We rent out broadcast equipment and need a remote-controlled camera dolly that runs on track and lifts, pans and tilts the camera with nobody on it.
It will work beside stages and sports fields, where a camera operator would block the view.

1. Volume: 10 sets a year. Build cost: at most €45,000 a set.
2. Track: 4.5 m with each set, with two running rails of 38 mm round head at 620 mm centres, so that our other dollies can use it. No piece over 1.7 m long or 20 kg.
3. Travel: at least 3.2 m on that track, at up to 3 m/s. A run into either end at full speed must end safely, on dry or wet rails.
4. Payload: 25 kg. The camera's wedge plate has two 3/8-16 UNC threads 40 mm apart.
5. Height: lens axis at 1.25 m or lower above the floor, and at least 600 mm of lift from there, on air, at 150 mm/s.
6. Pan 180 degrees each way and tilt 90 degrees each way, both at 120 degrees/s.
7. After an emergency stop it returns to stored shots without a homing run. Every axis holds with the power off.
8. Supply: one 230 V, 13 A outlet; 1,300 W. The trailing leads also carry the control network with its stop loop, the camera fibre and two video lines.
9. Weather: outdoor use in rain from above. It won't be hosed.
10. Handling: four people lift the dolly without its camera, so at most 120 kg. The head comes off without tools.
11. The maker is a special-machinery firm with its own machining, sheet metal, welding and assembly. It has regular suppliers for castings, mouldings, extrusions, gears, rubber, printed parts, circuit boards and surface treatment.

**Design reasoning**

I start with the moving mass, because travel, stopping and tipping all follow from it. I put the dolly at about 100 kg; with 25 kg of camera that is 125 kg. At 3 m/s it carries ½ × 125 × 3² = 563 J.

**Grip, and the end of the track**

Driving through the wheels is the obvious layout. Two driven wheels out of eight carry 307 N, and at a friction of 0.7 they push with 215 N, less on a wet rail. A rack would not slip, but its pitch would have to match at every joint of a portable track, and it is noisy beside a microphone. So I lay a third rail and pinch it between two urethane rollers of 160 mm. The spring gives 520 N at 162 mm from the arm's pivot and the idler stands at 77 mm, so the rollers press with 1,100 N. That grips with about 770 N dry and half of that wet, whatever the camera weighs.

The whole drive hangs on one post, in line with the driven roller's contact, and swings just under 3 mm each way at the rollers. Both rollers then press alike, and the pinch stays out of the wheels.

The 1 kW motor gives 3.18 N m. Through 7 to 1 and an 80 mm radius that is 278 N, or 260 N after losses. At the 700 N peak the gearbox carries 56 N m of its 65, and its shaft √(1.1² + 0.7²) = 1.3 kN of its 2 kN. The middle of the tread lies 6 mm beyond the shaft's end, though, so the supplier must confirm that load. 3 m/s needs 2,500 rpm.

Two shock absorbers at each end take 300 J, which is not enough for 563 J. An end switch therefore sees a strip 0.93 m before the stop, 0.85 m before the absorbers, and the drive slows to 1 m/s. That needs 4.7 m/s², or 585 N, which a dry rail gives. On a wet rail about 385 N remains. The dolly then arrives at 1.9 m/s with some 230 J. The absorbers can take that energy, but over 78 mm they brake at about 24 m/s², more than the raised column's carriages can stand. On wet rails I therefore allow 2.5 m/s, from which the dolly also arrives at 1 m/s.

With the column up, the centre of mass lies roughly 0.65 m above the rails. Braking tips with 585 × 0.65 = 380 N m, while the weight over the outer wheels, 247 mm from the middle, resists with 303 N m. So each bogie gets a retainer roller under a flat ledge of the rail's head, set 0.1 mm clear by an eccentric. There are four bogies, each with two grooved urethane wheels on a crossed roller bearing, so that the wheels follow the rails and don't scrub.

**Getting the lens low enough**

One lifting stage with 700 mm of stroke would need tubes about 350 mm longer than two stages of 350 mm. Its lowest lens height would be near 1.47 m, which misses 1.25 m. So the column has three square tubes of 150, 114 and 78 mm. Standing it on the deck would add 183 mm and give 1.30 m, another miss. I sink it through the chassis until its base is 72 mm above the floor. The belt guard below it then reaches down to 35 mm, lower than the third rail's top at 65 mm, so the column can't stand in the middle. It goes 185 mm to the right, and an arm brings the pan axis back to 10 mm from the centre line.

A 16 x 10 ball screw raises the middle tube. Two ropes over its pulleys raise the inner one twice as far, and a third hauls it down so that it can't stick and then drop. The nut carries the middle stage once and everything above it twice: (5 + 2 × 47) × 9.81 = 970 N. The 400 W motor gives about 2,050 N through a 3 to 1 belt. The pulleys are 52 mm on the pitch circle for 2.5 mm rope, about 21 to 1.

Sliding pads would depend on the width of extruded tubes. I use two preloaded rails and four carriages per stage, all on the tube's back, so that those widths set no fit. With the camera panned away it hangs 175 + 170 = 345 mm from the column, which is 85 N m. The tube's bending stress stays under 10 MPa, so the carriages govern. Under hard braking I estimate 4 kN on the worst one. That is above its 3.72 kN rating for running life and below its static limit of 5.9 kN. The absorbers brake harder than the drive: from 1 m/s in 78 mm is 6.4 m/s², against 4.7. That leaves little margin, so it must be tested. At up to 4 × 6.4 / 4.7 = 5.4 kN the static factor is only 1.1, where shocks call for at least 2: both stages need larger guides of well over 11 kN, and so wider gaps between the tubes. Longer carriages stand closer together, which raises their load, and so does the taller head that the tilt needs.

**One drive for pan and tilt**

Both axes use the same unit: a hollow 100 to 1 strain wave reducer, a frameless motor, a brake and an absolute encoder. A camera 50 mm out of balance needs 25 × 9.81 × 0.05 = 12 N m of the rated 40. The motor's 0.75 N m gives 75 N m before losses, so the reducer sets the limit. 120 degrees/s is 2,000 rpm at the motor. The platform's slot slides the camera 50 mm each way for balance. Leads pass through both hollow shafts, so pan must not turn endlessly. A fixed pin alone would stop it short of a full turn, so the pin pushes a sliding dog, and the stop comes at 190 degrees.

**Making ten a year**

The cost aim rules out moulds and casting patterns. Plates and blocks are milled from 6061, round parts turned, covers folded from 1.9 mm 5052 sheet, and end beams and the third rail sawn from steel tube. Tyres are turned from polyurethane tube and bonded, which saves a casting mould. Only the running rail and the three column tubes get extrusion dies. The rail needs its ledge and a bore for joint cones, and the tubes have screw ports in their corners, so that bases and caps need no brackets. The tubes use only some 5 m of each section a year, so one mill run will last for years.

Motors, gears, screw, guide rails, absorbers, drives, supplies and connectors are bought.

**Leads, assembly and service**

A 70 x 28 energy chain beside the track carries five leads: mains, control network with stop loop, camera fibre and two video lines. The head loom and camera loom hang free, with slack for the whole lift. Roofs, gaskets, foam tapes and wipers keep rain out.

Track sections are pushed together on cones and drawn tight by turnbuckles. Bogies, power supplies and pinch drive go under the chassis plate, and the finished column comes up through it; cover, housings and the other electrics follow. The dolly rolls on from the open end before the second end stop is fitted, and the star knob is screwed home on a sleeve, which sets the pinch. The lift belt won't pass the pulley flanges, so changing it means taking off both pulleys.

**Against the brief**

- Cost: not costed. Prices and hours must be added up against the €45,000 before release. The turned tyres, the shared head drive and the lack of moulds serve it.
- Track: met, 3 × 1.5 m with 38 mm heads at 620 mm centres. A section is 1.54 m long with its cones. Two rails of 4.3 kg, 3.5 kg of third rail and 3.7 kg of sleepers, with fittings, make about 17 kg. An end brake's fin may add 3 kg at most.
- Travel: met, 3.53 m between the absorbers.
- 3 m/s: met by calculation on dry rails, but with 4.7 m/s² up and down only over 3.53 − 2 × 0.96 = 1.6 m.
- End stop: on dry rails missed with the column up, since its carriages are too weak, and to be tested with the larger guides; on wet rails missed at 3 m/s, since even then only 2.5 m/s is safe. If the end switch or the drive fails at full speed, the absorbers are too small. Each end needs an eddy-current brake, with magnets on the dolly and a fin on the track, that works without switch, drive or grip, and a monitor that cuts a drive still pushing. Both have to be worked out for 3 m/s with the column up, and add mass.
- Payload: missed in an end stop with the column up, because of the carriages; to be tested with the larger guides. Two 3/8-16 screws 40 mm apart fit the wedge plate.
- Height: range and speed met. The lens runs from 1.12 to 1.82 m, a lift of 700 mm. At 150 mm/s the motor turns at 1,350 of its 3,000 rpm; whether that is smooth and quiet enough on air must be tested.
- Pan: angle met, with the stop at 190 degrees. The speed isn't shown for either axis: the supplier must confirm the motor's torque at 2,000 rpm on 48 V. Tilt: missed in part. From pan −10 to 150 degrees the arm is in the way, and the controller stops the downward tilt between 50 and 80 degrees. The lens swings 0.39 m below the tilt axis and the arm's top lies 0.31 m below it, so a head about 0.1 m taller lifts it clear; the height target leaves 1.25 − 1.12 = 0.13 m. With the camera slid 50 mm forward it takes about 0.15 m, so how far a balanced camera may slide must still be checked.
- Stored shots: met. The controller stays on through a stop and counts the idler's encoder; the other axes have absolute encoders. After a full power cut, travel must find its strip again.
- Holding: met, with a brake on all four axes: 2,800 N against the lift's 970 N, 100 N m against the tilt's 12 N m, and 280 N along the track. The lift's brake sits on the motor, so a broken belt would let the column down. The screw needs its own brake, on the rim of its pulley because there is no room below, for well over 970 × 0.01 / 2π = 1.5 N m, that closes when the belt fails.
- Power: to be tested. The 2.1 kW travel peak fits a 13 A outlet but exceeds 1,300 W, so the drive's power must be capped, which shortens the run at 3 m/s, unless the buyer confirms that 1,300 W is a mean.
- Rain: to be tested.
- Mass: about 100 kg of the 120 kg allowed without the changes above, to be weighed with them. Four hand holes serve the lift.
- Head: met, with one lever and a plug, once the camera's loom is off the camera.

Two limits go into the manual: the track must be pegged or weighted, and the chain's loop needs about 1 m of free floor beyond the near end. Wet rails allow only 2.5 m/s until the end brakes are fitted. The motor hood's two stop buttons lie over 0.6 m behind the near bumper, so a third one sits on the control housing's front, about 0.2 m behind it.

The end brakes with their monitor, screw brake, larger guides and taller head aren't in the model that follows, and all hold up its release.

design.py (build123d, millimetres) builds the pieces and their assembly, and ends with product, the parts list, where each made piece names the folder of its shop programs. Its other words: bodies: what moves as one, the first standing still; joins: how the copies of a body hold; joints: a tree, each at 0 in the pose drawn; stops: copies that meet at the end of a range; couples: gears, screws, belts and cables; followers: pushed along until they touch; springs: their two ends; cables: drawn only; order: each copy with the way it comes from, and how far; show: about six seconds of the product at work; pushed: stays until it is moved on; yearly: how many are made in a year; spec: the ratings, loads, sizes and flows of such a product; drives: what moves each axis; tools: tool points with their payload; unit: two parts of one bought reducer or screw. Part 1 of 6:

FILE: design.py
"""Remote camera track dolly: three-rail track, dolly with pinch drive, telescopic column, offset arm, pan and tilt head."""
import math
from functools import cache

from build123d import *

# x runs across the track, y along it; the middle of the dolly stands over the origin.

# ---------------------------------------------------------------- standards
PITCH = {3: 0.5, 4: 0.7, 5: 0.8, 6: 1.0, 8: 1.25, 10: 1.5, 12: 1.0, 20: 1.5, 25: 1.5, 36: 1.5}  # from M12 on, the fine threads of sensors, glands and shock absorbers
CLEAR = {3: 3.4, 4: 4.5, 5: 5.5, 6: 6.6, 8: 9.0, 10: 11.0}
COUNTERBORE = {3: 6.5, 4: 8.0, 5: 10.0, 6: 11.0, 8: 15.0}
CAP_HEAD = {3: 5.5, 4: 7.0, 5: 8.5, 6: 10.0, 8: 13.0, 10: 16.0}
BUTTON_HEAD = {3: (5.7, 1.65), 4: (7.6, 2.2), 5: (9.5, 2.75), 8: (14.0, 4.4)}
SUNK_HEAD = 2.24  # times the thread, ISO 10642
HEX_KEY = {3: 2.5, 4: 3, 5: 4, 6: 5, 8: 6, 10: 8}
SHEET, BEND_R, SEAM = 1.9, 2.0, 0.5  # all aluminium covers
BEND = SHEET + BEND_R
LEAD_IN, BOND, TIGHT = 0.5, 0.1, 0.02  # chamfer of a seat, gap for adhesive, interference of a press fit
EDGE_BREAK = 0.3  # on the cut edges of sheet, tube and bar that are too large to tumble
RUBBER_T, RUBBER_SET = 2, 1.7  # wipers and gaskets, free and squeezed

# ---------------------------------------------------------------- track
GAUGE = 620
SECTION, SECTIONS, TRACK_START = 1500, 3, -3112
TRACK_END = TRACK_START + SECTIONS * SECTION
SLEEPER_L, SLEEPER_W, SLEEPER_H, SLEEPER_WALL = 690, 70, 25, 3
SLEEPER_INSET, SLEEPER_PITCH = 69, 454
SLEEPER_YS = [SLEEPER_INSET + k * SLEEPER_PITCH for k in range(4)]
WINDOW_L, WINDOW_W, WINDOW_XS = 60, 42, (-241, -110, 110, 241)
PEG_HOLE_D, PEG_HOLE_X = 7, 160
RAIL_D, RAIL_BORE, RAIL_RISE = 38, 30, 48  # standard 38 mm dolly rail; rise from the foot to the head's centre
RAIL_WEB, RAIL_FOOT_W, RAIL_FOOT_H = 14, 32, 7
LEDGE_W, LEDGE_DROP = 35, 18  # the head is flat underneath, for the dolly's retainers
RAIL_Z = SLEEPER_H + RAIL_RISE
THIRD_X, THIRD_W, THIRD_H, THIRD_WALL = -50, 25, 40, 2.5
RAIL_XS = (-GAUGE / 2, THIRD_X, GAUGE / 2)
CONE_HALF, PLUG_L = 40, 30
TONGUE_HALF, TONGUE_H, TONGUE_PLAY, TONGUE_TAPER = 28, 28, 0.2, 4  # low enough to miss the tube's corners and seam
STUD_D, STUD_H, HOOK_OPENING = 10, 6.5, 195  # the turnbuckle's eye and hook lie round two fixed studs
RIVET_NUT_D, RIVET_NUT_HEAD, RIVET_NUT_L = 9, 11, 16  # M6, in the third rail's floor
BEAM_L, BEAM_W, BEAM_H, BEAM_WALL, BEAM_Z = 690, 40, 60, 3, 35
HOOP_W, HOOP_H, HOOP_BAND, HOOP_LEG, HOOP_T, HOOP_R = 320, 318, 70, 34, 4.76, 6
STRIP_W, STRIP_H, STRIP_OVER = 20, 12, 25  # over the last three sleepers at each end, for the end switches
ABSORBER_D, ABSORBER_L, ABSORBER_STROKE, ABSORBER_SPARE, ABSORBER_CAP = 25, 150, 80, 2, 10  # in line with the dolly's buffers
LUG_W, LUG_H, LUG_T = 50, 54, 7.94
CHAIN_X, CHAIN_W, CHAIN_H, CHAIN_SIDE, CHAIN_PITCH, CHAIN_R = -440, 70, 28, 7, 46, 75  # the energy chain beside the track
CHAIN_END, CHAIN_KNEE, CHAIN_LANDS = -260, -360, -940  # along the track: its end on the dolly, where it sags, where it comes down on its lower run
CHAIN_RISES, CHAIN_LOOP, CHAIN_SLEEPER = -2050, -2750, 1  # its loop, and the middle section's sleeper that holds its fixed end, half way along the travel
CHAIN_SHOE, CHAIN_SHOE_T, CHAIN_BOLT_PITCH = 56, 3, 42  # the end brackets' feet
CHAIN_PLATE_W, CHAIN_PLATE_T, CHAIN_PLATE_XS = 62, 4.76, (-352, -GAUGE / 2)  # one plate holds each end of the chain

# ---------------------------------------------------------------- chassis and cover
CHASSIS_W, CHASSIS_L, CHASSIS_T, CHASSIS_TOP = 744, 590, 16, 253
CHASSIS_Z = CHASSIS_TOP - CHASSIS_T
DECK = CHASSIS_TOP + SHEET
COVER_W, COVER_TOP_L, COVER_L, COVER_KNEE, COVER_HEM = 760, 600, 720, 160, 112
COVER_SCREWS = [(x, y) for x in (-280, 280) for y in (-120, 120)]
BAR, BAR_Z = 20, 124
BUFFER_D, BUFFER_L = 30, 30
BUMPER_REACH = COVER_L / 2 + BUFFER_L + BAR
BRACKET_T, BRACKET_YS, BRACKET_GAP = 20, (262, 284), 5
GRIP_Y, GRIP_L, GRIP_H = 230, 110, 32  # hand holes in the skirts: four people lift the dolly by its chassis plate
SWITCH_BRACKET_W, SWITCH_BRACKET_REACH, SWITCH_BRACKET_PITCH, END_SWITCH_INSET = 44, 36, 24, 20  # inside each end of the cover
SUPPLY_48, SUPPLY_24, RESISTOR = (-128, -212), (100, -235), (-160, -110)  # under the chassis
SUPPLY_48_HOLES = [(x, y) for x in (-119, 119) for y in (-40, 40)]
SUPPLY_24_HOLES = [(x, y) for x in (-86, 86) for y in (-30, 30)]
RESISTOR_HOLES = [(-82, 0), (82, 0)]
HARNESS_RINGS, RING_R, RING_DROP = [(72, 93), (104, -157)], 24, 28

# ---------------------------------------------------------------- bogies
BOGIE_Y, WHEEL_PITCH = 185, 124
WHEEL_D, WHEEL_ROOT, WHEEL_W, HUB_D, GROOVE_R = 116, 100, 44, 88, 19.5
AXLE_Z = RAIL_Z + RAIL_D / 2 + WHEEL_ROOT / 2
B6001, B6004, B608 = (12, 28, 8), (20, 42, 12), (8, 22, 7)
SHIM_T, CHEEK_T = 1, 8
BLOCK_W, BLOCK_L, BLOCK_H, BLOCK_BOSS, BLOCK_SCREW_Y = WHEEL_W + 2 * SHIM_T, 70, 18, 3, 24
SWIVEL_BORE, SWIVEL_D, SWIVEL_H, SWIVEL_INNER_PCD, SWIVEL_OUTER_PCD = 20, 70, 12, 28, 57
SWIVEL_Z = CHASSIS_Z - SWIVEL_H
BLOCK_Z = SWIVEL_Z - BLOCK_BOSS - BLOCK_H
CHEEK_SCREW_Z = BLOCK_Z + BLOCK_H / 2 - AXLE_Z
RETAINER_D, RETAINER_GAP, RETAINER_COLLAR, RETAINER_THROW = 16, 2, 9, 0.5
RETAINER_Z = RAIL_Z - LEDGE_DROP - 0.1 - RETAINER_D / 2  # set by its eccentric to just clear the rail's ledge
TAIL_Z = SLEEPER_H + 4  # off the track, the dolly stands on the outer cheeks' tails

# ---------------------------------------------------------------- pinch drive
ROLLER_D, ROLLER_CORE, ROLLER_W, ROLLER_Z, ROLLER_HUB_H, ROLLER_BORE, ROLLER_RECESS = 160, 140, 18, 45, 51, 20, 14
TYRE_SQUEEZE = 0.8  # of each tyre, under the pinch
DRIVE_AT = (THIRD_X + (THIRD_W + ROLLER_D) / 2 - TYRE_SQUEEZE, BOGIE_Y)
IDLER_AT = (THIRD_X - (THIRD_W + ROLLER_D) / 2 + TYRE_SQUEEZE, BOGIE_Y)
PLATE_Z, PLATE_T = 88, 12
PLATE_TOP = PLATE_Z + PLATE_T
GEAR_RATIO, GEARBOX_L, GEARBOX_PILOT, GEARBOX_PCD = 7, 100, 60, 70
HUB_SCREW_AT = (15, -7, 82)  # in the gearbox
TRAVEL_MOTOR = dict(flange=80, pilot=70, pcd=90, shaft=19, shaft_l=35, length=185)
KEYS = {10: (3, 1.8, 1.4), 14: (5, 3, 2.3), 20: (6, 3.5, 2.8)}  # DIN 6885 by shaft: width, depth in the shaft, depth in the hub
KEY_W, _, KEY_HUB_DEPTH = KEYS[ROLLER_BORE]
ARM_REACH, ARM_TAIL, ARM_W, ARM_H, ARM_GAP = 77, 85, 40, 50, 2  # pivot to idler, idler to spring rod
IDLER_SPAN = 30  # between the idler's bearings
PIVOT_AT = (IDLER_AT[0], BOGIE_Y - ARM_REACH)
ROD_Y, ROD_Z = BOGIE_Y + ARM_TAIL, PLATE_TOP + 28
# The whole drive swings on one post, so that the spring presses both rollers alike and none of it reaches the wheels. The post stands in line with the driven roller's grip.
FLOAT_AT, FLOAT_FLANGE, FLOAT_FLANGE_T, FLOAT_PCD, FLOAT_PILOT, FLOAT_STEM = (THIRD_X + THIRD_W / 2, ROD_Y), 44, 24, 30, 12.02, 32
FLOAT_BLOCK_X0, FLOAT_BLOCK_X1, FLOAT_BLOCK_HOLES = -70, 32, [(x, y) for x in (-46, 24) for y in (-12, 12)]
JOURNAL_D, JOURNAL_L, PIVOT_FLANGE_T, PIVOT_PCD = 19.96, ARM_H + 2 * ARM_GAP + 0.2, 6, 33
POST_D, POST_L, POST_AT, POST_TIP, POST_PLAY = 20, CHASSIS_Z - PLATE_TOP, (95, ROD_Y), 12, 4.25  # it limits the swing to 3 mm each way at the rollers
FLOAT_SWING = round(math.degrees(POST_PLAY / (POST_AT[0] - FLOAT_AT[0])), 1)
PINCH_OPEN = 3  # degrees
STOP_PIN_D, STOP_PIN_Y = 8, 140
STOP_PIN_AT = (PIVOT_AT[0] - (ARM_W + STOP_PIN_D) / 2 / math.cos(math.radians(PINCH_OPEN)) - STOP_PIN_Y * math.tan(math.radians(PINCH_OPEN)), PIVOT_AT[1] + STOP_PIN_Y)
SPRING_D, SPRING_WIRE, SPRING_L, SPRING_FREE, SPRING_COILS = 28, 4.5, 55, 65.5, 6.5  # the knob is screwed home on a sleeve, which sets its length: 520 N, and 1,100 N at the rollers
KNOB_STUD = 135
BUSH_D, CLIP_ROOT, CLIP_GROOVE = 23, 19, 1.3  # groove for a DIN 471 ring
HOME_AT, HOME_AHEAD = (0, 100), 47  # the switch passes 3 over each joint's turnbuckle, and the end switches 4 over their strips
READER_HOLES = [(-14, ARM_REACH + 37.5), (14, ARM_REACH + 37.5)]

# ---------------------------------------------------------------- column
COLUMN_X = 185
OUTER_W, MIDDLE_W, INNER_W, TUBE_WALL, PORT_INSET = 150, 114, 78, 6, 6
FLUTE_W, FLUTE_DEEP = 14, 2
BLANK_DROP, BLANK_X = 128, 18  # flush screws close two threads for accessories in the inner stage's front, and an oil hole in the middle one's
OUTER_L, STAGE_L, CAP_T, CAP_LIP, FOOT_T = 510, 490, 8, 1, 10
STROKE, RAISED = 350, 308  # of each stage
BASE_Z, BASE_T, BASE_REACH, MOTOR_FLOOR = 72, 30, 165, 8
OUTER_Z = BASE_Z + BASE_T
BUMP_H = 20
MIDDLE_Z = OUTER_Z + BUMP_H + FOOT_T + RAISED
FOOT_GAP = 3  # fully down, the inner stage still hangs in its ropes
INNER_Z, INNER_L = MIDDLE_Z + FOOT_GAP + FOOT_T + RAISED, STAGE_L - FOOT_GAP
COLUMN_TOP = INNER_Z + INNER_L + CAP_T
# Each stage runs on two miniature profile rails of size 12 and four long carriages, all on its back, so that the tubes' widths set no fit
GUIDE_W, GUIDE_H, GUIDE_WAIST, GUIDE_L, GUIDE_PITCH, GUIDE_END, GUIDE_SINK = 12, 8, 10, 485, 25, 5, 4.5
CARRIAGE_W, CARRIAGE_L, CARRIAGE_STEEL, CARRIAGE_GAP, CARRIAGE_TOP, CARRIAGE_HOLES, CARRIAGE_THREAD = 27, 45.4, 32.4, 3, 13, 20, 3.5
MIDDLE_GUIDE_X, INNER_GUIDE_X, CARRIAGE_DROPS, CARRIAGE_SINK = 42, 22, (23, 103), 3  # drops: from a tube's mouth to its carriages
STAGE_GAP = (OUTER_W - MIDDLE_W) / 2 - TUBE_WALL
GUIDE_SEAT, GUIDE_SEAT_W = CARRIAGE_TOP - STAGE_GAP, GUIDE_W + 0.1
STOP_W, STOP_H, STOP_T, STOP_PITCH, STOP_PAD_T = 40, 20, STAGE_GAP - 1, 22, 5  # the upper stops
STOP_Z = BUMP_H + FOOT_T + STROKE + STOP_PAD_T + STOP_H / 2
ROPE_D, SHEAVE_PCD, SHEAVE_D, SHEAVE_W, SHEAVE_GROOVE, SHEAVE_Z, SHEAVE_GAP = 2.5, 52, 56, 8, 1.5, 425, 2
ROPE_X = MIDDLE_W / 2 - TUBE_WALL - SHEAVE_GAP - B608[2] / 2
SHEAVE_Y, HAUL_SHEAVE_Z, KEEPER_D, KEEPER_GAP = 14, 45, 4, 1  # two ropes lift the inner stage, and a third hauls it down
HAUL_POST_X, HAUL_POST_W, HAUL_POST_T, HAUL_POST_H, HAUL_HEAD = -37, 14, 7.94, 486, 16
HAUL_LUG_Z, HAUL_LUG_H, HAUL_LUG_SCREW_X = 76, 26, 15
TERMINAL_STUD, ADJUSTER_STUD, ADJUSTER_OUT = 9, 25, 9  # hollow screws under the base set the lifting ropes, 5 each way
SCREW_D, SCREW_LEAD, SCREW_L, NUT_D, NUT_L, NUT_PCD = 16, 10, 440, 28, 57, 38
LID_D, LID_T, LID_PCD = 54, 6, 41
THRUST_Z = OUTER_Z - LID_T  # the ball screw's shoulder
LIFT_MOTOR = dict(flange=60, pilot=50, pcd=70, shaft=14, shaft_l=30, length=150)
BELT_PITCH, BELT_W, BELT_TEETH, SMALL_TEETH, LARGE_TEETH, BELT_CENTRES = 5, 15, 90, 20, 60, 120.78
PULLEY_TOP, PULLEY_HUB_L, PULLEY_L = BASE_Z - 2, 8, 28
GUARD_W, GUARD_L, GUARD_H, GUARD_Y, GUARD_STANDOFF = 110, 236, 36, -42, 35
GUARD_HOLES = [(s * x, y) for s in (-1, 1) for x, y in ((44, -62), (26, 64))]
BUMP_Y, DRAIN_X = 42, 62
ANGLE, ANGLE_T, ANGLE_L, ANGLE_Y, ANGLE_BOLT, ANGLE_DROPS = 60, 8, 130, 45, 38, (26, 48)
LIMIT_X, LIMIT_AHEAD, LIMIT_EARLY = 42, TUBE_WALL, 5  # each switch sees a flag on the middle stage's foot this far before its stop
FLAG_W, FLAG_GAP = 18, 2  # the switches see 4 far; the stage's wall passes at 12
LIMIT_ZS = (BUMP_H + LIMIT_EARLY, BUMP_H + FOOT_T + STROKE - LIMIT_EARLY)

# ---------------------------------------------------------------- housings
CONTROL_FRONT, CONTROL_TOP, CONTROL_SIDE = -165, 626, 122
ROOF_OVER, COLUMN_SEAL_W, COLUMN_SEAL_T = 12, 10, 6  # the roof reaches over the column's cap, and presses a foam tape
CONTROL_SCREW_Y, CONTROL_SCREW_ZS = -54, (290, 440, 590)
HANDLE_Z, HANDLE_PITCH, BUTTON_Z, BUTTON_HOLE = 552, 100, 486, 22.2
NEAR_STOP_Z = 425  # the stop button for the track's near end
CONTROLLER_Z, CONTROLLER_HOLES = 594, [(x, y) for x in (-45, 45) for y in (-15, 15)]
LIFT_DRIVE_Z, LIFT_DRIVE_HOLES = 340, [(x, y) for x in (-46, 46) for y in (-28, 28)]
BOARD_W, BOARD_L, BOARD_T, BOARD_HOLE = 90, 100, 1.6, 3.2
BOARD_HOLES = [(x, y) for x in (-40, 40) for y in (-45, 45)]
BOARD_SOCKETS = {"supply": (23.25, -43), "bus": (0, 43), "brake 1": (38, -8.75), "brake 2": (38, -22.75), "encoder": (38, 13.75), **{f"switch {k + 1}": (-38, 34 - 13 * k) for k in range(4)}}
DOLLY_BOARD_Z, DOLLY_STANDOFF, HEAD_STANDOFF = 550, 10, 35
JUNCTION_W, JUNCTION_H, JUNCTION_DEEP, JUNCTION_Y, JUNCTION_Z, JUNCTION_POST = 110, 164, 76.9, 17, 510, 55
GASKET_W = 10
HOOD_X0, HOOD_X1, HOOD_Y0, HOOD_Y1, HOOD_H, HOOD_FLANGE = -8, 240, 112, 280, 278, 26
HOOD_X, HOOD_W = (HOOD_X0 + HOOD_X1) / 2, HOOD_X1 - HOOD_X0
HOOD_SCREW_Y, HOOD_SCREW_ZS, HOOD_FOOT_XS, STOP_BUTTON_Z = 17, (40, 235), (-100, 107), 215
CLEAT_W, CLEAT_L, CLEAT_H, CLEAT_Y, CLEAT_OFFSET = 16, 30, 20, 255, 7  # they hold the hood's back down
COWL_W, COWL_H, COWL_DEEP, VENT_Y = 204, 128, 16, -50  # it covers the hood's vents, and is open below
PANEL_SEAL_W, PANEL_SEAL_T, PANEL_SEAL_SET = 15, 3, 2
TRAVEL_DRIVE_AT, TRAVEL_DRIVE_HOLES = (36, 135), [(x, y) for x in (-45, 45) for y in (-75, 75)]  # on the hood's panel
MAINS_X0, MAINS_X1, MAINS_Y, MAINS_W, MAINS_H, MAINS_R, MAINS_END_T = -190, 45, 26, 160, 128, 38, 10
MAINS_SCREW_ZS, MAINS_FOOT_Y, INLET_YS, INLET_Z, SWITCH_Z = (20, 72), 52, (-44, 0, 44), 32, 80
CONTACTOR_X, RELAY_X, GEAR_HOLE_Y, MAINS_DUCT_X, DUCT_D = -86, -42, 52, 2, 46
BREAKER_Z, BREAKER_BOOT, BREAKER_HOLES = 88, 30, [(-26, 0), (26, 0)]  # in the inlet plate
MAINS_Z, SWITCH_PANEL_T, PLATE_EARTH_AT = DECK + RUBBER_SET, 4, (-52, 84)  # the housing stands on a gasket
DECK_EARTH_AT, EARTH_WASHER_T = (-150, MAINS_Y - 62), 0.6  # each tag lies on a toothed washer, on a spot that is masked from the coat
LOOM_D, LOOM_AT, VIDEO_AT, EARTH_AT = 30, (52, -150), (281, -92), (-40, -20)
COUPLER_D, COUPLER_L, COUPLERS = 20, 80, [(-250, -165), (-188, -255)]  # two plug couplings lie on the deck; they are drawn with their leads

# ---------------------------------------------------------------- offset arm
NECK_D, NECK_H, SPIGOT_D, SPIGOT_PCD = 66, 46, 56, 46
NECK_SEAM_Z, NECK_SEAM_W, NECK_SEAM_D = 20, 3, 63
CLAMP_H, CLAMP_W, CLAMP_BACK, CLAMP_NOSE, CLAMP_SLIT, LEVER_X, LEVER_Z = 80, 90, 55, 48, 5, 38, 50
CLAMP_Z = COLUMN_TOP + NECK_H
SPIGOT_TOP, ARM_PIN_X, ARM_PIN_SEAT = NECK_H + CLAMP_H - 2, -19.5, 16  # the pin takes the pan drive's torque
CLAMP_BOLTS = [(x, s * y) for x, y in ((-42, 30), (-15, 36)) for s in (-1, 1)]
OFFSET, OFFSET_W, OFFSET_H, OFFSET_NOSE, OFFSET_TAIL, OFFSET_FLOOR = 175, 130, 46, 75, 24, 11
PAN_X = COLUMN_X - OFFSET
OFFSET_Z = CLAMP_Z + CLAMP_H
OFFSET_TOP = OFFSET_Z + OFFSET_H
HATCH_HOLES = [(x, y) for x in (-50, 28) for y in (-57, 57)]
BOX_W, BOX_H, BOX_DEEP, BOX_WALL, BOX_BACK_Y = 82, 86, 70, 6, -25
BOX_X = COLUMN_X - CLAMP_BACK - 1  # its right face
BOX_BOLTS, BOX_DUCT = [(-70, -58), (-12, -58)], (-41, -41)
BOX_LID_HOLES = [(-BOX_W + 4, -4), (-3, -4), (-3, -BOX_H + 4), (-40, -BOX_H + 4)]
SOCKETS, BOX_GLAND = [(-41 + k * 23, -28) for k in (-1, 0, 1)], (-72, -60)

# ---------------------------------------------------------------- pan and tilt drive, along its axis from the reducer's seat
WAVE_RATIO, WAVE_BODY, WAVE_FLANGE, WAVE_FLANGE_T, WAVE_PCD, WAVE_OUT, WAVE_OUT_PCD, WAVE_IN_D, WAVE_IN_PCD, WAVE_IN = 100, 74, 95, 8, 84, 19, 46, 34, 27.5, -31.5
SEAT_FRONT, SEAT_BACK = 17, -13
WAVE_OUT_D, OUTPUT_PILOT = 62, 0.7  # the output stands 1 proud of its housing, and is centred in a recess
OUTPUT_SEAT_D = WAVE_OUT_D + 0.02
CAN_FLANGE, CAN_FLANGE_T, CAN_PCD, CAN_D, CAN_END, CAN_LID_T, CAN_LID_PCD = 106, 6, 96, 86, -62, 6, 77
STATOR_D, STATOR_BORE, STACK_L, ROTOR_BORE, STACK_Z = 70, 51, 10, 40, -52.5
STEM_D, STEM_FLATS, STEM_TIP, STEM_BORE = 20, 18, 18, 14.5
BRAKE_D, BRAKE_L, BRAKE_PCD, BRAKE_PILOT = 64, 20, 55, 1.5
ENCODER_D, ENCODER_L, ENCODER_PCD, ENCODER_PILOT_D, ENCODER_PILOT, ENCODER_HUB = 47, 12, 40, 32, 1.5, 5
B6804 = (20, 32, 7)
BRAKE_Z = CAN_END - CAN_LID_T
ENCODER_Z = BRAKE_Z - BRAKE_L
GUIDE_CUP_L, GUIDE_CUP_Z = 9, ENCODER_Z - ENCODER_L
LINER_D, LINER_WALL, LINER_L = 12, 1, WAVE_OUT + OFFSET_FLOOR - GUIDE_CUP_Z + GUIDE_CUP_L + 1

# ---------------------------------------------------------------- head
HEAD_W, HEAD_DEEP, HEAD_CORNER, HEAD_TOP_T, HEAD_LIP = 166, 150, 20, 10, 2
PAN_SEAT = OFFSET_TOP - OUTPUT_PILOT + WAVE_OUT
HEAD_Z, HEAD_FLOOR = PAN_SEAT - SEAT_FRONT, PAN_SEAT - SEAT_BACK
TILT_Z, UPRIGHT_OVER = 1735, 63
HEAD_TOP = TILT_Z + UPRIGHT_OVER + HEAD_TOP_T
TILT_SEAT = -HEAD_DEEP / 2 + SEAT_FRONT
UPRIGHT_W, UPRIGHT_RIM, UPRIGHT_SKIN = 122, 14, 8
UPRIGHT_BOLTS = [(x, y) for x in (-54, 54) for y in (-66.5, -53)]
HEAD_SCREW_YS = (-35, 35)
HEAD_BOARD_Y, HEAD_DRIVE_X, HEAD_DRIVE_HOLES = -118, 20, [(0, -30), (0, 30)]  # below the tilt axis
TERMINALS_Y, TERMINAL_HOLES, LENS_UNIT_Y, LENS_UNIT_HOLES = -182, [(-20, 0), (20, 0)], -220, [(-30, 0), (30, 0)]
SEAL_W, SEAL_T = 6, 4  # foam tape between the upright and the cover
CRADLE_T, CRADLE_R, CRADLE_DROP, CRADLE_X0, CRADLE_X1 = 16, 52, 123, -90, 140
STOP_R, STOP_D, STOP_PIN_L, STOP_REACH, STOP_GROOVE = 55, 6, 20, 6, 6  # the stop pins of pan and tilt and their grooves
TILT_STOP_ANGLE, PAN_STOP_ANGLE, DOG_ANGLE, DOG_W, DOG_DEEP = 95, 190, 8, 6.6, 11  # the pan's pin pushes a dog before it, and so turns more than a full circle
DOG_SWING = PAN_STOP_ANGLE - 180 + DOG_ANGLE + math.degrees((STOP_D + DOG_W) / 2 / STOP_R)
CRADLE_BOLT_XS = (-65, -5, 55, 115)
PLATFORM_T, PLATFORM_W, CAMERA_Y = 16, 142, -170
CAMERA_SCREW_XS, BALANCE = (-25, 15), 50  # 3/8-16 UNC; the camera slides so far each way
WEDGE_LIP_X, WEDGE_W = 142, 84  # the platform is notched for the wedge plate's lip
CAMERA_Z = TILT_Z - CRADLE_DROP + PLATFORM_T


# ================================================================ helpers
X, Y, Z = Vector(1, 0, 0), Vector(0, 1, 0), Vector(0, 0, 1)
UP, DOWN = (Align.CENTER, Align.CENTER, Align.MIN), (Align.CENTER, Align.CENTER, Align.MAX)
CUT = Mode.SUBTRACT


def facing(point, way, across=None):
    """A place whose z axis points along way: a hole's mouth, a screw's seat."""
    return Plane(origin=point, z_dir=way, x_dir=across or (Y if abs(Vector(way).X) > 0.9 else X)).location


def on(z, points, way=Z):
    return [facing((x, y, z), way) for x, y in points]


def ring(pcd, count, start=0):
    return [(pcd / 2 * math.cos(a), pcd / 2 * math.sin(a)) for a in (math.radians(start + 360 * k / count) for k in range(count))]


def square(side):
    return [(x * side / 2, y * side / 2) for x in (-1, 1) for y in (-1, 1)]


def shifted(points, by):
    return [(x + by[0], y + by[1]) for x, y in points]


def within(frames, places):
    return [frame * place for frame in frames for place in places]


def lifted(places, by):
    return [place * Pos(0, 0, by) for place in places]


def block(x0, x1, y0, y1, z0, z1, mode=Mode.ADD):
    with Locations(((x0 + x1) / 2, (y0 + y1) / 2, (z0 + z1) / 2)):
        Box(abs(x1 - x0), abs(y1 - y0), abs(z1 - z0), mode=mode)


def disc(d, z0, z1, at=(0, 0), mode=Mode.ADD):
    with Locations((*at, (z0 + z1) / 2)):
        Cylinder(d / 2, abs(z1 - z0), mode=mode)


def pegs(places, d, length):
    with Locations(*places):
        Cylinder(d / 2, length, align=UP)


def holes(places, d, depth, lead_in=0):
    with Locations(*places):
        Cylinder(d / 2, depth, align=DOWN, mode=CUT)
        if lead_in:
            Cone(d / 2, d / 2 + lead_in, lead_in, align=DOWN, mode=CUT)


def tapped(places, m, depth):
    """Blind threads, with the tap drill three pitches deeper."""
    holes(places, m, depth)
    holes(places, round(m - PITCH[m] + 0.01, 1), depth + 3 * PITCH[m])


def pin_seat(places, d, depth):
    """Blind and reamed, for a dowel that is pressed in."""
    holes(places, d - TIGHT, depth + 1)
    holes(places, d - 0.2, depth + 3)


def countersunk(places, m, depth):
    holes(places, CLEAR[m], depth, lead_in=(SUNK_HEAD * m - CLEAR[m]) / 2)


def counterbored(places, m, depth, sink, lead_in=0):
    holes(places, CLEAR[m], depth)
    holes(places, COUNTERBORE[m], sink, lead_in)


def cut_edges(piece, t=SHEET):
    """The long edges of the narrow faces that laser, saw or mill leave on a wall of this thickness."""
    narrow = piece.faces().filter_by(GeomType.PLANE).filter_by(lambda face: face.area < 0.6 * t * sum(edge.length for edge in face.edges()))
    return narrow.edges().filter_by(lambda edge: edge.length > 4 * t)


def break_edges(edges):
    chamfer(edges, EDGE_BREAK)


def outline(points, plane=Plane.XY):
    """A closed figure. A third number rounds that corner, or chamfers it if it is negative."""
    if sum(a[0] * b[1] - b[0] * a[1] for a, b in zip(points, [*points[1:], points[0]])) < 0:
        points = points[::-1]
    with BuildSketch(plane) as figure:
        Polygon(*[tuple(p[:2]) for p in points], align=None)
        for x, y, *size in points:
            if size and size[0]:
                corner = figure.vertices().sort_by_distance((x, y, 0))[0]
                fillet(corner, size[0]) if size[0] > 0 else chamfer(corner, -size[0])
    return figure.sketch


def panel(x0, x1, y0, y1, r=0, plane=Plane.XY):
    return outline([(x0, y0, r), (x1, y0, r), (x1, y1, r), (x0, y1, r)], plane)


def turned(points):
    """Revolves (diameter, z, corner) about z."""
    revolve(outline([(p[0] / 2, *p[1:]) for p in points], Plane.XZ), Axis.Z)


def strip(points, plane, t=SHEET, r=BEND_R):
    """The section of a folded sheet, which lies to the left of the line through points."""
    ways = [(Vector(b) - Vector(a)).normalized() for a, b in zip(points, points[1:])]
    near, far = [], []
    for point, a, b in zip(points, [ways[0], *ways], [*ways, ways[-1]]):
        turn = a.cross(b).Z
        back = Vector(point) + Z.cross(a + b) * (t / (1 + a.dot(b)))
        radii = (0, 0) if abs(turn) < 1e-9 else (r + t, r) if turn > 0 else (r, r + t)
        near.append((*point, radii[0]))
        far.append((back.X, back.Y, radii[1]))
    return outline(near + far[::-1], plane)


def tray(wide, long, left=0, right=0, front=0, back=0):
    """A sheet on z = 0 with flanges folded up to the heights given; the side flanges close the corners."""
    x0, x1, y0, y1 = -wide / 2, wide / 2, -long / 2, long / 2
    flat_x, flat_y = (x0 + BEND, x1 - BEND), (y0 + BEND * bool(front), y1 - BEND * bool(back))
    extrude(strip([(x0, left), (x0, 0), (x1, 0), (x1, right)], Plane.XZ.offset(-flat_y[1])), flat_y[1] - flat_y[0])
    extrude(strip([(y0, front)] * bool(front) + [(y0, 0), (y1, 0)] + [(y1, back)] * bool(back), Plane.YZ.offset(flat_x[0])), flat_x[1] - flat_x[0])
    block(x0, x0 + SHEET, y0, y1, BEND, left)
    block(x1 - SHEET, x1, y0, y1, BEND, right)
    for y, high in ((y0, front), (y1 - SHEET, back)):
        if high:
            block(x0 + SHEET + SEAM, x1 - SHEET - SEAM, y, y + SHEET, BEND, high)


def box_tube(w, h, wall, length, plane):
    """Stock tube, centred on the plane's origin, along its normal."""
    extrude(panel(-w / 2, w / 2, -h / 2, h / 2, wall, plane), length)
    extrude(panel(wall - w / 2, w / 2 - wall, wall - h / 2, h / 2 - wall, 0, plane), length, mode=CUT)


# ================================================================ track
STRIP_HOLES = [(0, k * SLEEPER_PITCH) for k in (-1, 0, 1)]
CHAIN_BOLTS = [(CHAIN_X + s * CHAIN_BOLT_PITCH / 2, 0) for s in (-1, 1)]


def make_sleeper(joint=False):
    with BuildPart() as sleeper:
        box_tube(SLEEPER_W, SLEEPER_H, SLEEPER_WALL, SLEEPER_L, Plane.YZ.offset(-SLEEPER_L / 2).shift_origin((-SLEEPER_L / 2, 0, SLEEPER_H / 2)))
        with BuildSketch(Plane.XY.offset(SLEEPER_H)):
            with Locations(*[(x, 0) for x in WINDOW_XS]):
                SlotOverall(WINDOW_L, WINDOW_W)
        extrude(amount=-SLEEPER_WALL, mode=CUT)
        break_edges(cut_edges(sleeper, SLEEPER_WALL))
        pegged = [(-PEG_HOLE_X, 0), (PEG_HOLE_X, 0)]  # pegs or screws go right through, and fix the track to the floor
        holes(on(SLEEPER_H, pegged), PEG_HOLE_D, SLEEPER_WALL)
        screwed = [(x, 0) for x in RAIL_XS] + [(0, 0)] * joint  # the middle one takes the turnbuckle's stud
        holes(on(SLEEPER_H, screwed), CLEAR[6], SLEEPER_WALL)
        holes(on(0, screwed + pegged, -Z), 13, SLEEPER_WALL)  # way in for the screws
    return sleeper.part


def make_joint_sleeper():
    return make_sleeper(joint=True)


def make_running_rail():
    with BuildPart() as rail:
        with BuildSketch(Plane.XZ) as section:
            Rectangle(RAIL_FOOT_W, RAIL_FOOT_H, align=(Align.CENTER, Align.MIN))
            Rectangle(RAIL_WEB, RAIL_RISE, align=(Align.CENTER, Align.MIN))
            with Locations((0, RAIL_RISE)):
                Circle(RAIL_D / 2)
            with Locations((0, RAIL_RISE - LEDGE_DROP)):
                Rectangle(LEDGE_W, LEDGE_DROP, align=(Align.CENTER, Align.MIN))
            fillet(section.vertices().filter_by_position(Axis.Y, -1, RAIL_RISE - LEDGE_DROP + 1), 1)
            with Locations((0, RAIL_RISE)):
                Circle(RAIL_BORE / 2, mode=CUT)
        extrude(amount=-SECTION)
        tapped(on(0, [(0, y) for y in SLEEPER_YS], -Z), 6, 11)
    return rail.part


def make_third_rail():
    with BuildPart() as rail:
        box_tube(THIRD_W, THIRD_H, THIRD_WALL, SECTION, Plane.XZ.offset(-SECTION).shift_origin((0, SECTION, THIRD_H / 2)))
        holes(on(0, [(0, y) for y in SLEEPER_YS], -Z), RIVET_NUT_D, THIRD_WALL, lead_in=(RIVET_NUT_HEAD - RIVET_NUT_D) / 2)
    return rail.part


def make_joint_cone():
    with BuildPart() as cone:  # bonded half below z = 0, free half above
        d = RAIL_BORE - 0.2
        turned([(16, -CONE_HALF), (d, -CONE_HALF, -1), (d, CONE_HALF / 2), (22, CONE_HALF), (16, CONE_HALF)])
    return cone.part


def make_end_plug():
    with BuildPart() as plug:  # bonded into the rail's head, it takes the end beam's screw
        turned([(0, -PLUG_L), (RAIL_BORE - 0.2, -PLUG_L, -1), (RAIL_BORE - 0.2, 0, -LEAD_IN), (0, 0)])
        tapped(on(0, [(0, 0)]), 8, 20)
    return plug.part


def make_joint_tongue():
    with BuildPart() as tongue:  # x along the track, y across it
        w, taper = THIRD_W / 2 - THIRD_WALL - TONGUE_PLAY, TONGUE_HALF - 3 * TONGUE_TAPER
        half = [(taper, -w, 8), (TONGUE_HALF, TONGUE_TAPER - w, 1), (TONGUE_HALF, w - TONGUE_TAPER, 1), (taper, w, 8)]
        extrude(outline(half + [(-x, y, r) for x, y, r in half[::-1]]), TONGUE_H / 2, both=True)
    return tongue.part


def make_limit_strip():
    with BuildPart() as bar:  # its middle lies on the second sleeper from the end
        extrude(panel(-STRIP_W / 2, STRIP_W / 2, 0, STRIP_H, 0, Plane.XZ), SLEEPER_PITCH + STRIP_OVER, both=True)
        holes(on(0, STRIP_HOLES, -Z), 6, STRIP_H)
    return bar.part


def make_chain_plate():
    with BuildPart() as plate:  # it lies on the dolly's deck, or is pushed into a sleeper's end
        extrude(panel(CHAIN_X - CHAIN_W / 2, CHAIN_PLATE_XS[1] + 16, -CHAIN_PLATE_W / 2, CHAIN_PLATE_W / 2, 5), CHAIN_PLATE_T)
        holes(on(CHAIN_PLATE_T, [(x, 0) for x in CHAIN_PLATE_XS]), CLEAR[6], CHAIN_PLATE_T)
        holes(on(CHAIN_PLATE_T, CHAIN_BOLTS), 5, CHAIN_PLATE_T)
    return plate.part


def make_end_beam():
    with BuildPart() as beam:  # its face y = 0 lies on the rails' ends
        box_tube(BEAM_W, BEAM_H, BEAM_WALL, BEAM_L, Plane.YZ.offset(-BEAM_L / 2).shift_origin((-BEAM_L / 2, BEAM_W / 2, BEAM_H / 2)))
        break_edges(cut_edges(beam, BEAM_WALL))
        z = RAIL_Z - BEAM_Z
        holes([facing((x, 0, z), -Y) for x in RAIL_XS[::2]], CLEAR[8], BEAM_WALL)
        holes([facing((x, BEAM_W, z), Y) for x in RAIL_XS[::2]], 15, BEAM_WALL)
    return beam.part


def make_stop_hoop():
    with BuildPart() as hoop:  # welded onto the end beam; the dolly's bumper meets the edges of its legs
        x, y = HOOP_W / 2, HOOP_LEG / 2
        front = -y - HOOP_T - HOOP_R
        for side in (-1, 1):
            block(side * x, side * (x - HOOP_T), -y, y, 0, HOOP_H)
        break_edges(cut_edges(hoop, HOOP_T))
        with BuildPart() as band:
            extrude(strip([(-x, y), (-x, front), (x, front), (x, y)], Plane.XY.offset(HOOP_H - HOOP_BAND), HOOP_T, HOOP_R), HOOP_BAND)
            break_edges(cut_edges(band, HOOP_T))
    return hoop.part


def make_absorber_lug():
    with BuildPart() as lug:  # welded onto the end beam
        extrude(outline([(-LUG_W / 2, 0), (LUG_W / 2, 0), (LUG_W / 2, LUG_H, 20), (-LUG_W / 2, LUG_H, 20)]), LUG_T)
        holes(on(LUG_T, [(0, BAR_Z - BEAM_Z - BEAM_H)]), ABSORBER_D + 0.5, LUG_T)
    return lug.part


# ================================================================ chassis, cover and bumpers
BOGIES = [(x * GAUGE / 2, y * BOGIE_Y) for x in (-1, 1) for y in (-1, 1)]
BRACKET_HOLES = [(x * GAUGE / 2, s * y) for x in (-1, 1) for s in (-1, 1) for y in BRACKET_YS]
ANGLE_HOLES = [(COLUMN_X + s * (OUTER_W / 2 + ANGLE_BOLT), y) for s in (-1, 1) for y in (-ANGLE_Y, ANGLE_Y)]
UNDERSLUNG_HOLES = shifted(SUPPLY_48_HOLES, SUPPLY_48) + shifted(SUPPLY_24_HOLES, SUPPLY_24) + shifted(RESISTOR_HOLES, RESISTOR)
MAINS_END_XS = (MAINS_X0 + MAINS_END_T / 2, MAINS_X1 - MAINS_END_T / 2)
MAINS_FEET = [(x, MAINS_Y + y) for x in MAINS_END_XS for y in (-MAINS_FOOT_Y, MAINS_FOOT_Y)]
SWITCHGEAR_HOLES = [(x, MAINS_Y + y) for x in (CONTACTOR_X, RELAY_X) for y in (-GEAR_HOLE_Y, GEAR_HOLE_Y)]
HOOD_FEET = [(HOOD_X + x, HOOD_Y0 + HOOD_SCREW_Y) for x in HOOD_FOOT_XS]
CLEATS = [(HOOD_X + s * (HOOD_W / 2 - SHEET - CLEAT_W / 2), CLEAT_Y) for s in (-1, 1)]
CLEAT_HOLES = shifted(CLEATS, (0, CLEAT_OFFSET))
DUCTS = [(MAINS_DUCT_X, MAINS_Y), (HOOD_X + 40, HOOD_Y1 - 55)]
CHAIN_PLATE_HOLES = [(x, CHAIN_END + CHAIN_SHOE / 2) for x in CHAIN_PLATE_XS]
FLOAT_HOLES = shifted(ring(FLOAT_PCD, 4, 45), FLOAT_AT)
SKIRT_SCREWS = [facing((x - PEG_HOLE_X, s * COVER_L / 2, BAR_Z), Y * s) for s in (-1, 1) for x in (-SWITCH_BRACKET_PITCH / 2, SWITCH_BRACKET_PITCH / 2)]


def deck_openings(top, depth):
    """The column with its motor and the travel motor pass through chassis and cover alike."""
    plane, half, motor = Plane.XY.offset(top), OUTER_W / 2 + 3, LIFT_MOTOR["flange"] / 2 + 22
    left = [(-half, half, 8), (-half, -half, 8), (-motor, -half, 4), (-motor, CONTROL_FRONT + 6, 8)]
    extrude(outline([(COLUMN_X + x, y, r) for x, y, r in left + [(-x, y, r) for x, y, r in left[::-1]]], plane), -depth, mode=CUT)
    x, y = DRIVE_AT
    extrude(panel(x - 46, x + 64, y - 46, y + 46, 8, plane), -depth, mode=CUT)


def make_chassis_plate():
    with BuildPart() as plate:
        extrude(panel(-CHASSIS_W / 2, CHASSIS_W / 2, -CHASSIS_L / 2, CHASSIS_L / 2, 15), CHASSIS_T)
        deck_openings(CHASSIS_T, CHASSIS_T)
        holes(on(0, BOGIES, -Z), 46, 1)  # clears the swivels' inner rings
        tapped(on(0, [p for at in BOGIES for p in shifted(ring(SWIVEL_OUTER_PCD, 6), at)], -Z), 3, 9)
        countersunk(on(CHASSIS_T, [*BRACKET_HOLES, *FLOAT_HOLES, POST_AT]), 6, CHASSIS_T)
        holes(on(0, [FLOAT_AT], -Z), FLOAT_PILOT, CHASSIS_T)
        holes(on(CHASSIS_T, DUCTS), DUCT_D, CHASSIS_T)
        holes(on(CHASSIS_T, MAINS_FEET), CLEAR[5], CHASSIS_T)
        for points, m in ((ANGLE_HOLES, 10), (CHAIN_PLATE_HOLES, 6), ([*COVER_SCREWS, *HOOD_FEET, *CLEAT_HOLES, *HARNESS_RINGS, EARTH_AT, DECK_EARTH_AT], 5), (SWITCHGEAR_HOLES + UNDERSLUNG_HOLES, 4),
                          ([VIDEO_AT], 20), ([LOOM_AT], 36)):
            holes(on(CHASSIS_T, points), m, CHASSIS_T)
    return plate.part


def make_chassis_cover():
    with BuildPart() as cover:  # the deck lies on z = 0
        x, top, end, knee, hem = COVER_W / 2, COVER_TOP_L / 2, COVER_L / 2, COVER_KNEE - DECK, COVER_HEM - DECK
        slope = math.atan2(-knee, end - top)
        flat = top - BEND * math.tan(slope / 2)
        ends = [(end, hem), (end, knee), (top, 0), (-top, 0), (-end, knee), (-end, hem)]
        extrude(strip(ends, Plane.YZ), x - BEND, both=True)
        break_edges(cut_edges(cover))
        extrude(strip([(x, hem), (x, 0), (-x, 0), (-x, hem)], Plane.XZ), flat, both=True)
        shoulder = top + BEND / math.tan(slope)
        skirt = [(end, hem), (end, knee), (shoulder, -BEND), (-shoulder, -BEND), (-end, knee), (-end, hem)]
        for side in (-x, x - SHEET):
            extrude(outline(skirt, Plane.YZ.offset(side)), SHEET)
        deck_openings(0, SHEET)
        for points, d in ((COVER_SCREWS + HOOD_FEET + CLEAT_HOLES + MAINS_FEET, 6.2), (SWITCHGEAR_HOLES + [DECK_EARTH_AT], 5.4), (CHAIN_PLATE_HOLES, 7.5), (DUCTS, DUCT_D + 1), ([VIDEO_AT], 21), ([LOOM_AT], 37)):
            holes(on(0, points), d, SHEET)
        holes([facing((rail, s * end, BAR_Z - DECK), Y * s) for rail in RAIL_XS[::2] for s in (-1, 1)], 10, SHEET)
        holes([Pos(0, 0, -DECK) * place for place in SKIRT_SCREWS], CLEAR[4], SHEET)
        with BuildSketch(Plane.YZ):
            with Locations(*[(s * GRIP_Y, CHASSIS_Z - DECK - GRIP_H / 2) for s in (-1, 1)]):
                SlotOverall(GRIP_L, GRIP_H)
        extrude(amount=x, both=True, mode=CUT)
        break_edges(cut_edges(cover).filter_by(lambda edge: abs(edge.center().X) > x - SHEET - SEAM or abs(edge.center().Y) < flat))  # skirts, hand holes and the deck's openings
    return cover.part


def make_bumper_bracket():
    with BuildPart() as bracket:  # x along the track, y up from the chassis' underside; its toe keeps fingers and leads from the wheels
        nose, low = COVER_L / 2 - SHEET, RAIL_Z + RAIL_D / 2 + BRACKET_GAP - CHASSIS_Z
        extrude(outline([(250, 0), (250, -26, 4), (300, -42, 20), (326, -88, 20), (326, low, 3), (nose, low), (nose, -84), (304, 0)]), BRACKET_T / 2, both=True)
        tapped([facing((x, 0, 0), Y) for x in BRACKET_YS], 6, 16)
        tapped([facing((nose, BAR_Z - CHASSIS_Z, 0), X)], 8, 20)
    return bracket.part


def make_bumper_bar():
    with BuildPart() as bar:
        extrude(panel(-BAR / 2, BAR / 2, -BAR / 2, BAR / 2, 1, Plane.YZ), COVER_W / 2, both=True)
        break_edges(bar.faces().filter_by(Axis.X).edges())
        holes(on(BAR / 2, [(x, 0) for x in RAIL_XS[::2]]), CLEAR[8], BAR)
    return bar.part


SWITCH_BRACKET_NUTS = [facing((s * SWITCH_BRACKET_PITCH / 2, SHEET, BAR_Z - PLATE_Z), Y) for s in (-1, 1)]


def make_switch_bracket():
    with BuildPart() as bracket:  # its back y = 0 lies inside the cover
        extrude(strip([(0, BAR_Z - PLATE_Z + 10), (0, 0), (SWITCH_BRACKET_REACH, 0)], Plane.YZ), SWITCH_BRACKET_W / 2, both=True)
        holes(SWITCH_BRACKET_NUTS, 5.4, SHEET)
        holes(on(SHEET, [(0, END_SWITCH_INSET)]), 12.3, SHEET)
    return bracket.part


# ================================================================ bogies
BLOCK_TAPS = [facing((s * BLOCK_W / 2, y, BLOCK_H / 2), X * s) for s in (-1, 1) for y in (-BLOCK_SCREW_Y, BLOCK_SCREW_Y)]
CHEEK_TOP_HOLES = [(x, CHEEK_SCREW_Z) for x in (-BLOCK_SCREW_Y, BLOCK_SCREW_Y)]
CHEEK_AXLE_HOLES = [(-WHEEL_PITCH / 2, 0), (WHEEL_PITCH / 2, 0)]


def make_bogie_block():
    with BuildPart() as piece:
        extrude(panel(-BLOCK_W / 2, BLOCK_W / 2, -BLOCK_L / 2, BLOCK_L / 2), BLOCK_H)
        disc(36, BLOCK_H, BLOCK_H + BLOCK_BOSS)
        disc(SWIVEL_BORE - 0.04, BLOCK_H, BLOCK_H + BLOCK_BOSS + 4)  # pilot in the swivel's bore
        holes(on(0, ring(SWIVEL_INNER_PCD, 6), -Z), CLEAR[3], BLOCK_H + BLOCK_BOSS)
        tapped(BLOCK_TAPS, 6, 14)
    return piece.part


def make_inner_cheek(tail=False):
    with BuildPart() as cheek:  # the axles lie on y = 0
        top, low = CHEEK_SCREW_Z + BLOCK_H / 2, RETAINER_Z - AXLE_Z
        half = [(BLOCK_L / 2, top, 6), (WHEEL_PITCH / 2 + 32, -18, 17)] + [(26, -18, 10), (15, TAIL_Z - AXLE_Z, 5)] * tail
        extrude(outline(half + [(-x, y, r) for x, y, r in half[::-1]]), CHEEK_T)
        extrude(outline([(-34, 6, 6), (34, 6, 6), (14, 50, 6), (-14, 50, 6)]), CHEEK_T, mode=CUT)
        countersunk(on(CHEEK_T, CHEEK_TOP_HOLES + CHEEK_AXLE_HOLES), 6, CHEEK_T)
        if tail:
            holes(on(CHEEK_T, [(0, low)]), RETAINER_COLLAR + 0.02, CHEEK_T)  # for the retainer's eccentric
    return cheek.part


def make_outer_cheek():
    return make_inner_cheek(tail=True)


def make_wheel_hub():
    with BuildPart() as hub:
        z, seat = WHEEL_W / 2, WHEEL_W / 2 - B6001[2]
        half = [(24, seat, 0), (B6001[1] - TIGHT, seat, 0), (B6001[1] - TIGHT, z, -LEAD_IN), (HUB_D, z, -1)]
        turned(half + [(d, -z, c) for d, z, c in half[::-1]])
    return hub.part


def make_wheel_tyre():
    with BuildPart() as tyre:
        turned([(HUB_D + BOND, -WHEEL_W / 2), (WHEEL_D, -WHEEL_W / 2, -2), (WHEEL_D, WHEEL_W / 2, -2), (HUB_D + BOND, WHEEL_W / 2)])
        Torus(WHEEL_ROOT / 2 + GROOVE_R, GROOVE_R, mode=CUT)  # runs on the 38 mm rail
    return tyre.part


def make_wheel_axle():
    with BuildPart() as axle:
        z, seat = BLOCK_W / 2, WHEEL_W / 2 - B6001[2]
        half = [(0, z, 0), (B6001[0] - 0.01, z, -LEAD_IN), (B6001[0] - 0.01, seat, 0), (15.5, seat, 0)]  # the inner rings slide on, and the cheeks clamp them
        turned(half + [(d, -z, c) for d, z, c in half[::-1]])
        tapped([facing((0, 0, s * z), Z * s) for s in (-1, 1)], 6, 14)
    return axle.part

# ================================================================ pinch drive
def make_drive_plate():
    with BuildPart() as plate:
        extrude(panel(-190, 113, 85, 290, 15), PLATE_T)
        holes(on(PLATE_T, [DRIVE_AT]), GEARBOX_PILOT, 3.5, LEAD_IN)
        holes(on(PLATE_T, [DRIVE_AT]), 46, PLATE_T)
        holes(on(PLATE_T, [IDLER_AT]), 56, PLATE_T)
        holes(on(PLATE_T, [FLOAT_AT]), 32, PLATE_T)
        holes(on(PLATE_T, [POST_AT]), POST_TIP + 2 * POST_PLAY, PLATE_T)
        holes(on(PLATE_T, shifted(ring(GEARBOX_PCD, 4, 45), DRIVE_AT) + shifted(FLOAT_BLOCK_HOLES, FLOAT_AT)), CLEAR[6], PLATE_T)
        holes(on(PLATE_T, [PIVOT_AT]), 20.02, PLATE_T)
        holes(on(PLATE_T, shifted(ring(PIVOT_PCD, 4, 45), PIVOT_AT)), 5, PLATE_T)
        holes(on(PLATE_T, [HOME_AT]), 12, PLATE_T)
        holes(on(PLATE_T, [STOP_PIN_AT]), STOP_PIN_D - TIGHT, PLATE_T)  # reamed for the dowel
    return plate.part


def make_drive_post():
    with BuildPart() as post:  # its tip hangs in a wide hole of the drive plate
        turned([(0, -PLATE_T), (POST_TIP, -PLATE_T, -1), (POST_TIP, 2), (POST_D, 6), (POST_D, POST_L, -LEAD_IN), (0, POST_L)])
        tapped(on(POST_L, [(0, 0)]), 6, 16)
    return post.part


def make_float_post():
    with BuildPart() as post:  # z from the drive plate's top
        shoulder, neck = JOURNAL_L - ARM_GAP, POST_L - FLOAT_FLANGE_T
        turned([(0, -ARM_GAP), (JOURNAL_D, -ARM_GAP, -LEAD_IN), (JOURNAL_D, shoulder), (FLOAT_STEM, shoulder), (FLOAT_STEM, neck, 3), (FLOAT_FLANGE, neck), (FLOAT_FLANGE, POST_L, -LEAD_IN),
                (FLOAT_PILOT - 0.05, POST_L), (FLOAT_PILOT - 0.05, POST_L + 6, -LEAD_IN), (0, POST_L + 6)])
        tapped(on(-ARM_GAP, [(0, 0)], -Z), 6, 16)
        tapped(on(POST_L, ring(FLOAT_PCD, 4, 45)), 6, 16)
    return post.part


def make_float_block():
    with BuildPart() as piece:  # it holds the post's two bushes and the spring's rod
        extrude(panel(FLOAT_BLOCK_X0, FLOAT_BLOCK_X1, -ARM_W / 2, ARM_W / 2, 5), ARM_H)
        holes(on(ARM_H, [(0, 0)]), BUSH_D - TIGHT, ARM_H, LEAD_IN)
        tapped(on(0, FLOAT_BLOCK_HOLES, -Z), 6, 15)
        tapped([facing((FLOAT_BLOCK_X0, 0, ROD_Z - PLATE_TOP), -X)], 8, 28)
    return piece.part


def make_pivot_post():
    with BuildPart() as post:  # it comes up through the drive plate, whose top is z = 0
        low = -PLATE_T - PIVOT_FLANGE_T
        turned([(0, low), (FLOAT_FLANGE, low, -LEAD_IN), (FLOAT_FLANGE, -PLATE_T, -LEAD_IN), (20, -PLATE_T), (20, -1), (JOURNAL_D, -0.5), (JOURNAL_D, JOURNAL_L, -LEAD_IN), (0, JOURNAL_L)])
        tapped(on(JOURNAL_L, [(0, 0)]), 6, 16)
        holes(on(low, ring(PIVOT_PCD, 4, 45), -Z), CLEAR[5], PIVOT_FLANGE_T)
    return post.part


def make_idler_arm():
    with BuildPart() as arm:  # pivots on z; the idler stands at +y
        with BuildSketch() as shape:
            add(panel(-ARM_W / 2, ARM_W / 2, -19, ARM_REACH + ARM_TAIL + 24, 10))
            with Locations((0, ARM_REACH)):
                Circle(28)
            fillet(shape.vertices().filter_by_position(Axis.Y, ARM_REACH - 25, ARM_REACH + 25).filter_by(lambda v: abs(abs(v.X) - ARM_W / 2) < 0.01), 10)
        extrude(amount=ARM_H)
        holes(on(ARM_H, [(0, 0)]), BUSH_D - TIGHT, ARM_H, LEAD_IN)
        holes(on(ARM_H, [(0, ARM_REACH)]), B6004[1] - TIGHT / 2, ARM_H - 3, LEAD_IN)  # both bearings go in from above
        holes(on(ARM_H, [(0, ARM_REACH)]), 37, ARM_H)
        tapped(on(ARM_H, READER_HOLES), 3, 8)
        holes([facing((ARM_W / 2, ARM_REACH + ARM_TAIL, ROD_Z - PLATE_TOP - ARM_GAP), X)], 15.5, ARM_W)
    return arm.part


IDLER_SEAT = PLATE_TOP + ARM_GAP + 3 - ROLLER_Z  # the lower bearing, over the roller's underside
IDLER_CLIP = IDLER_SEAT + IDLER_SPAN + B6004[2] + 0.2
IDLER_JOURNAL = B6004[0] + TIGHT / 2
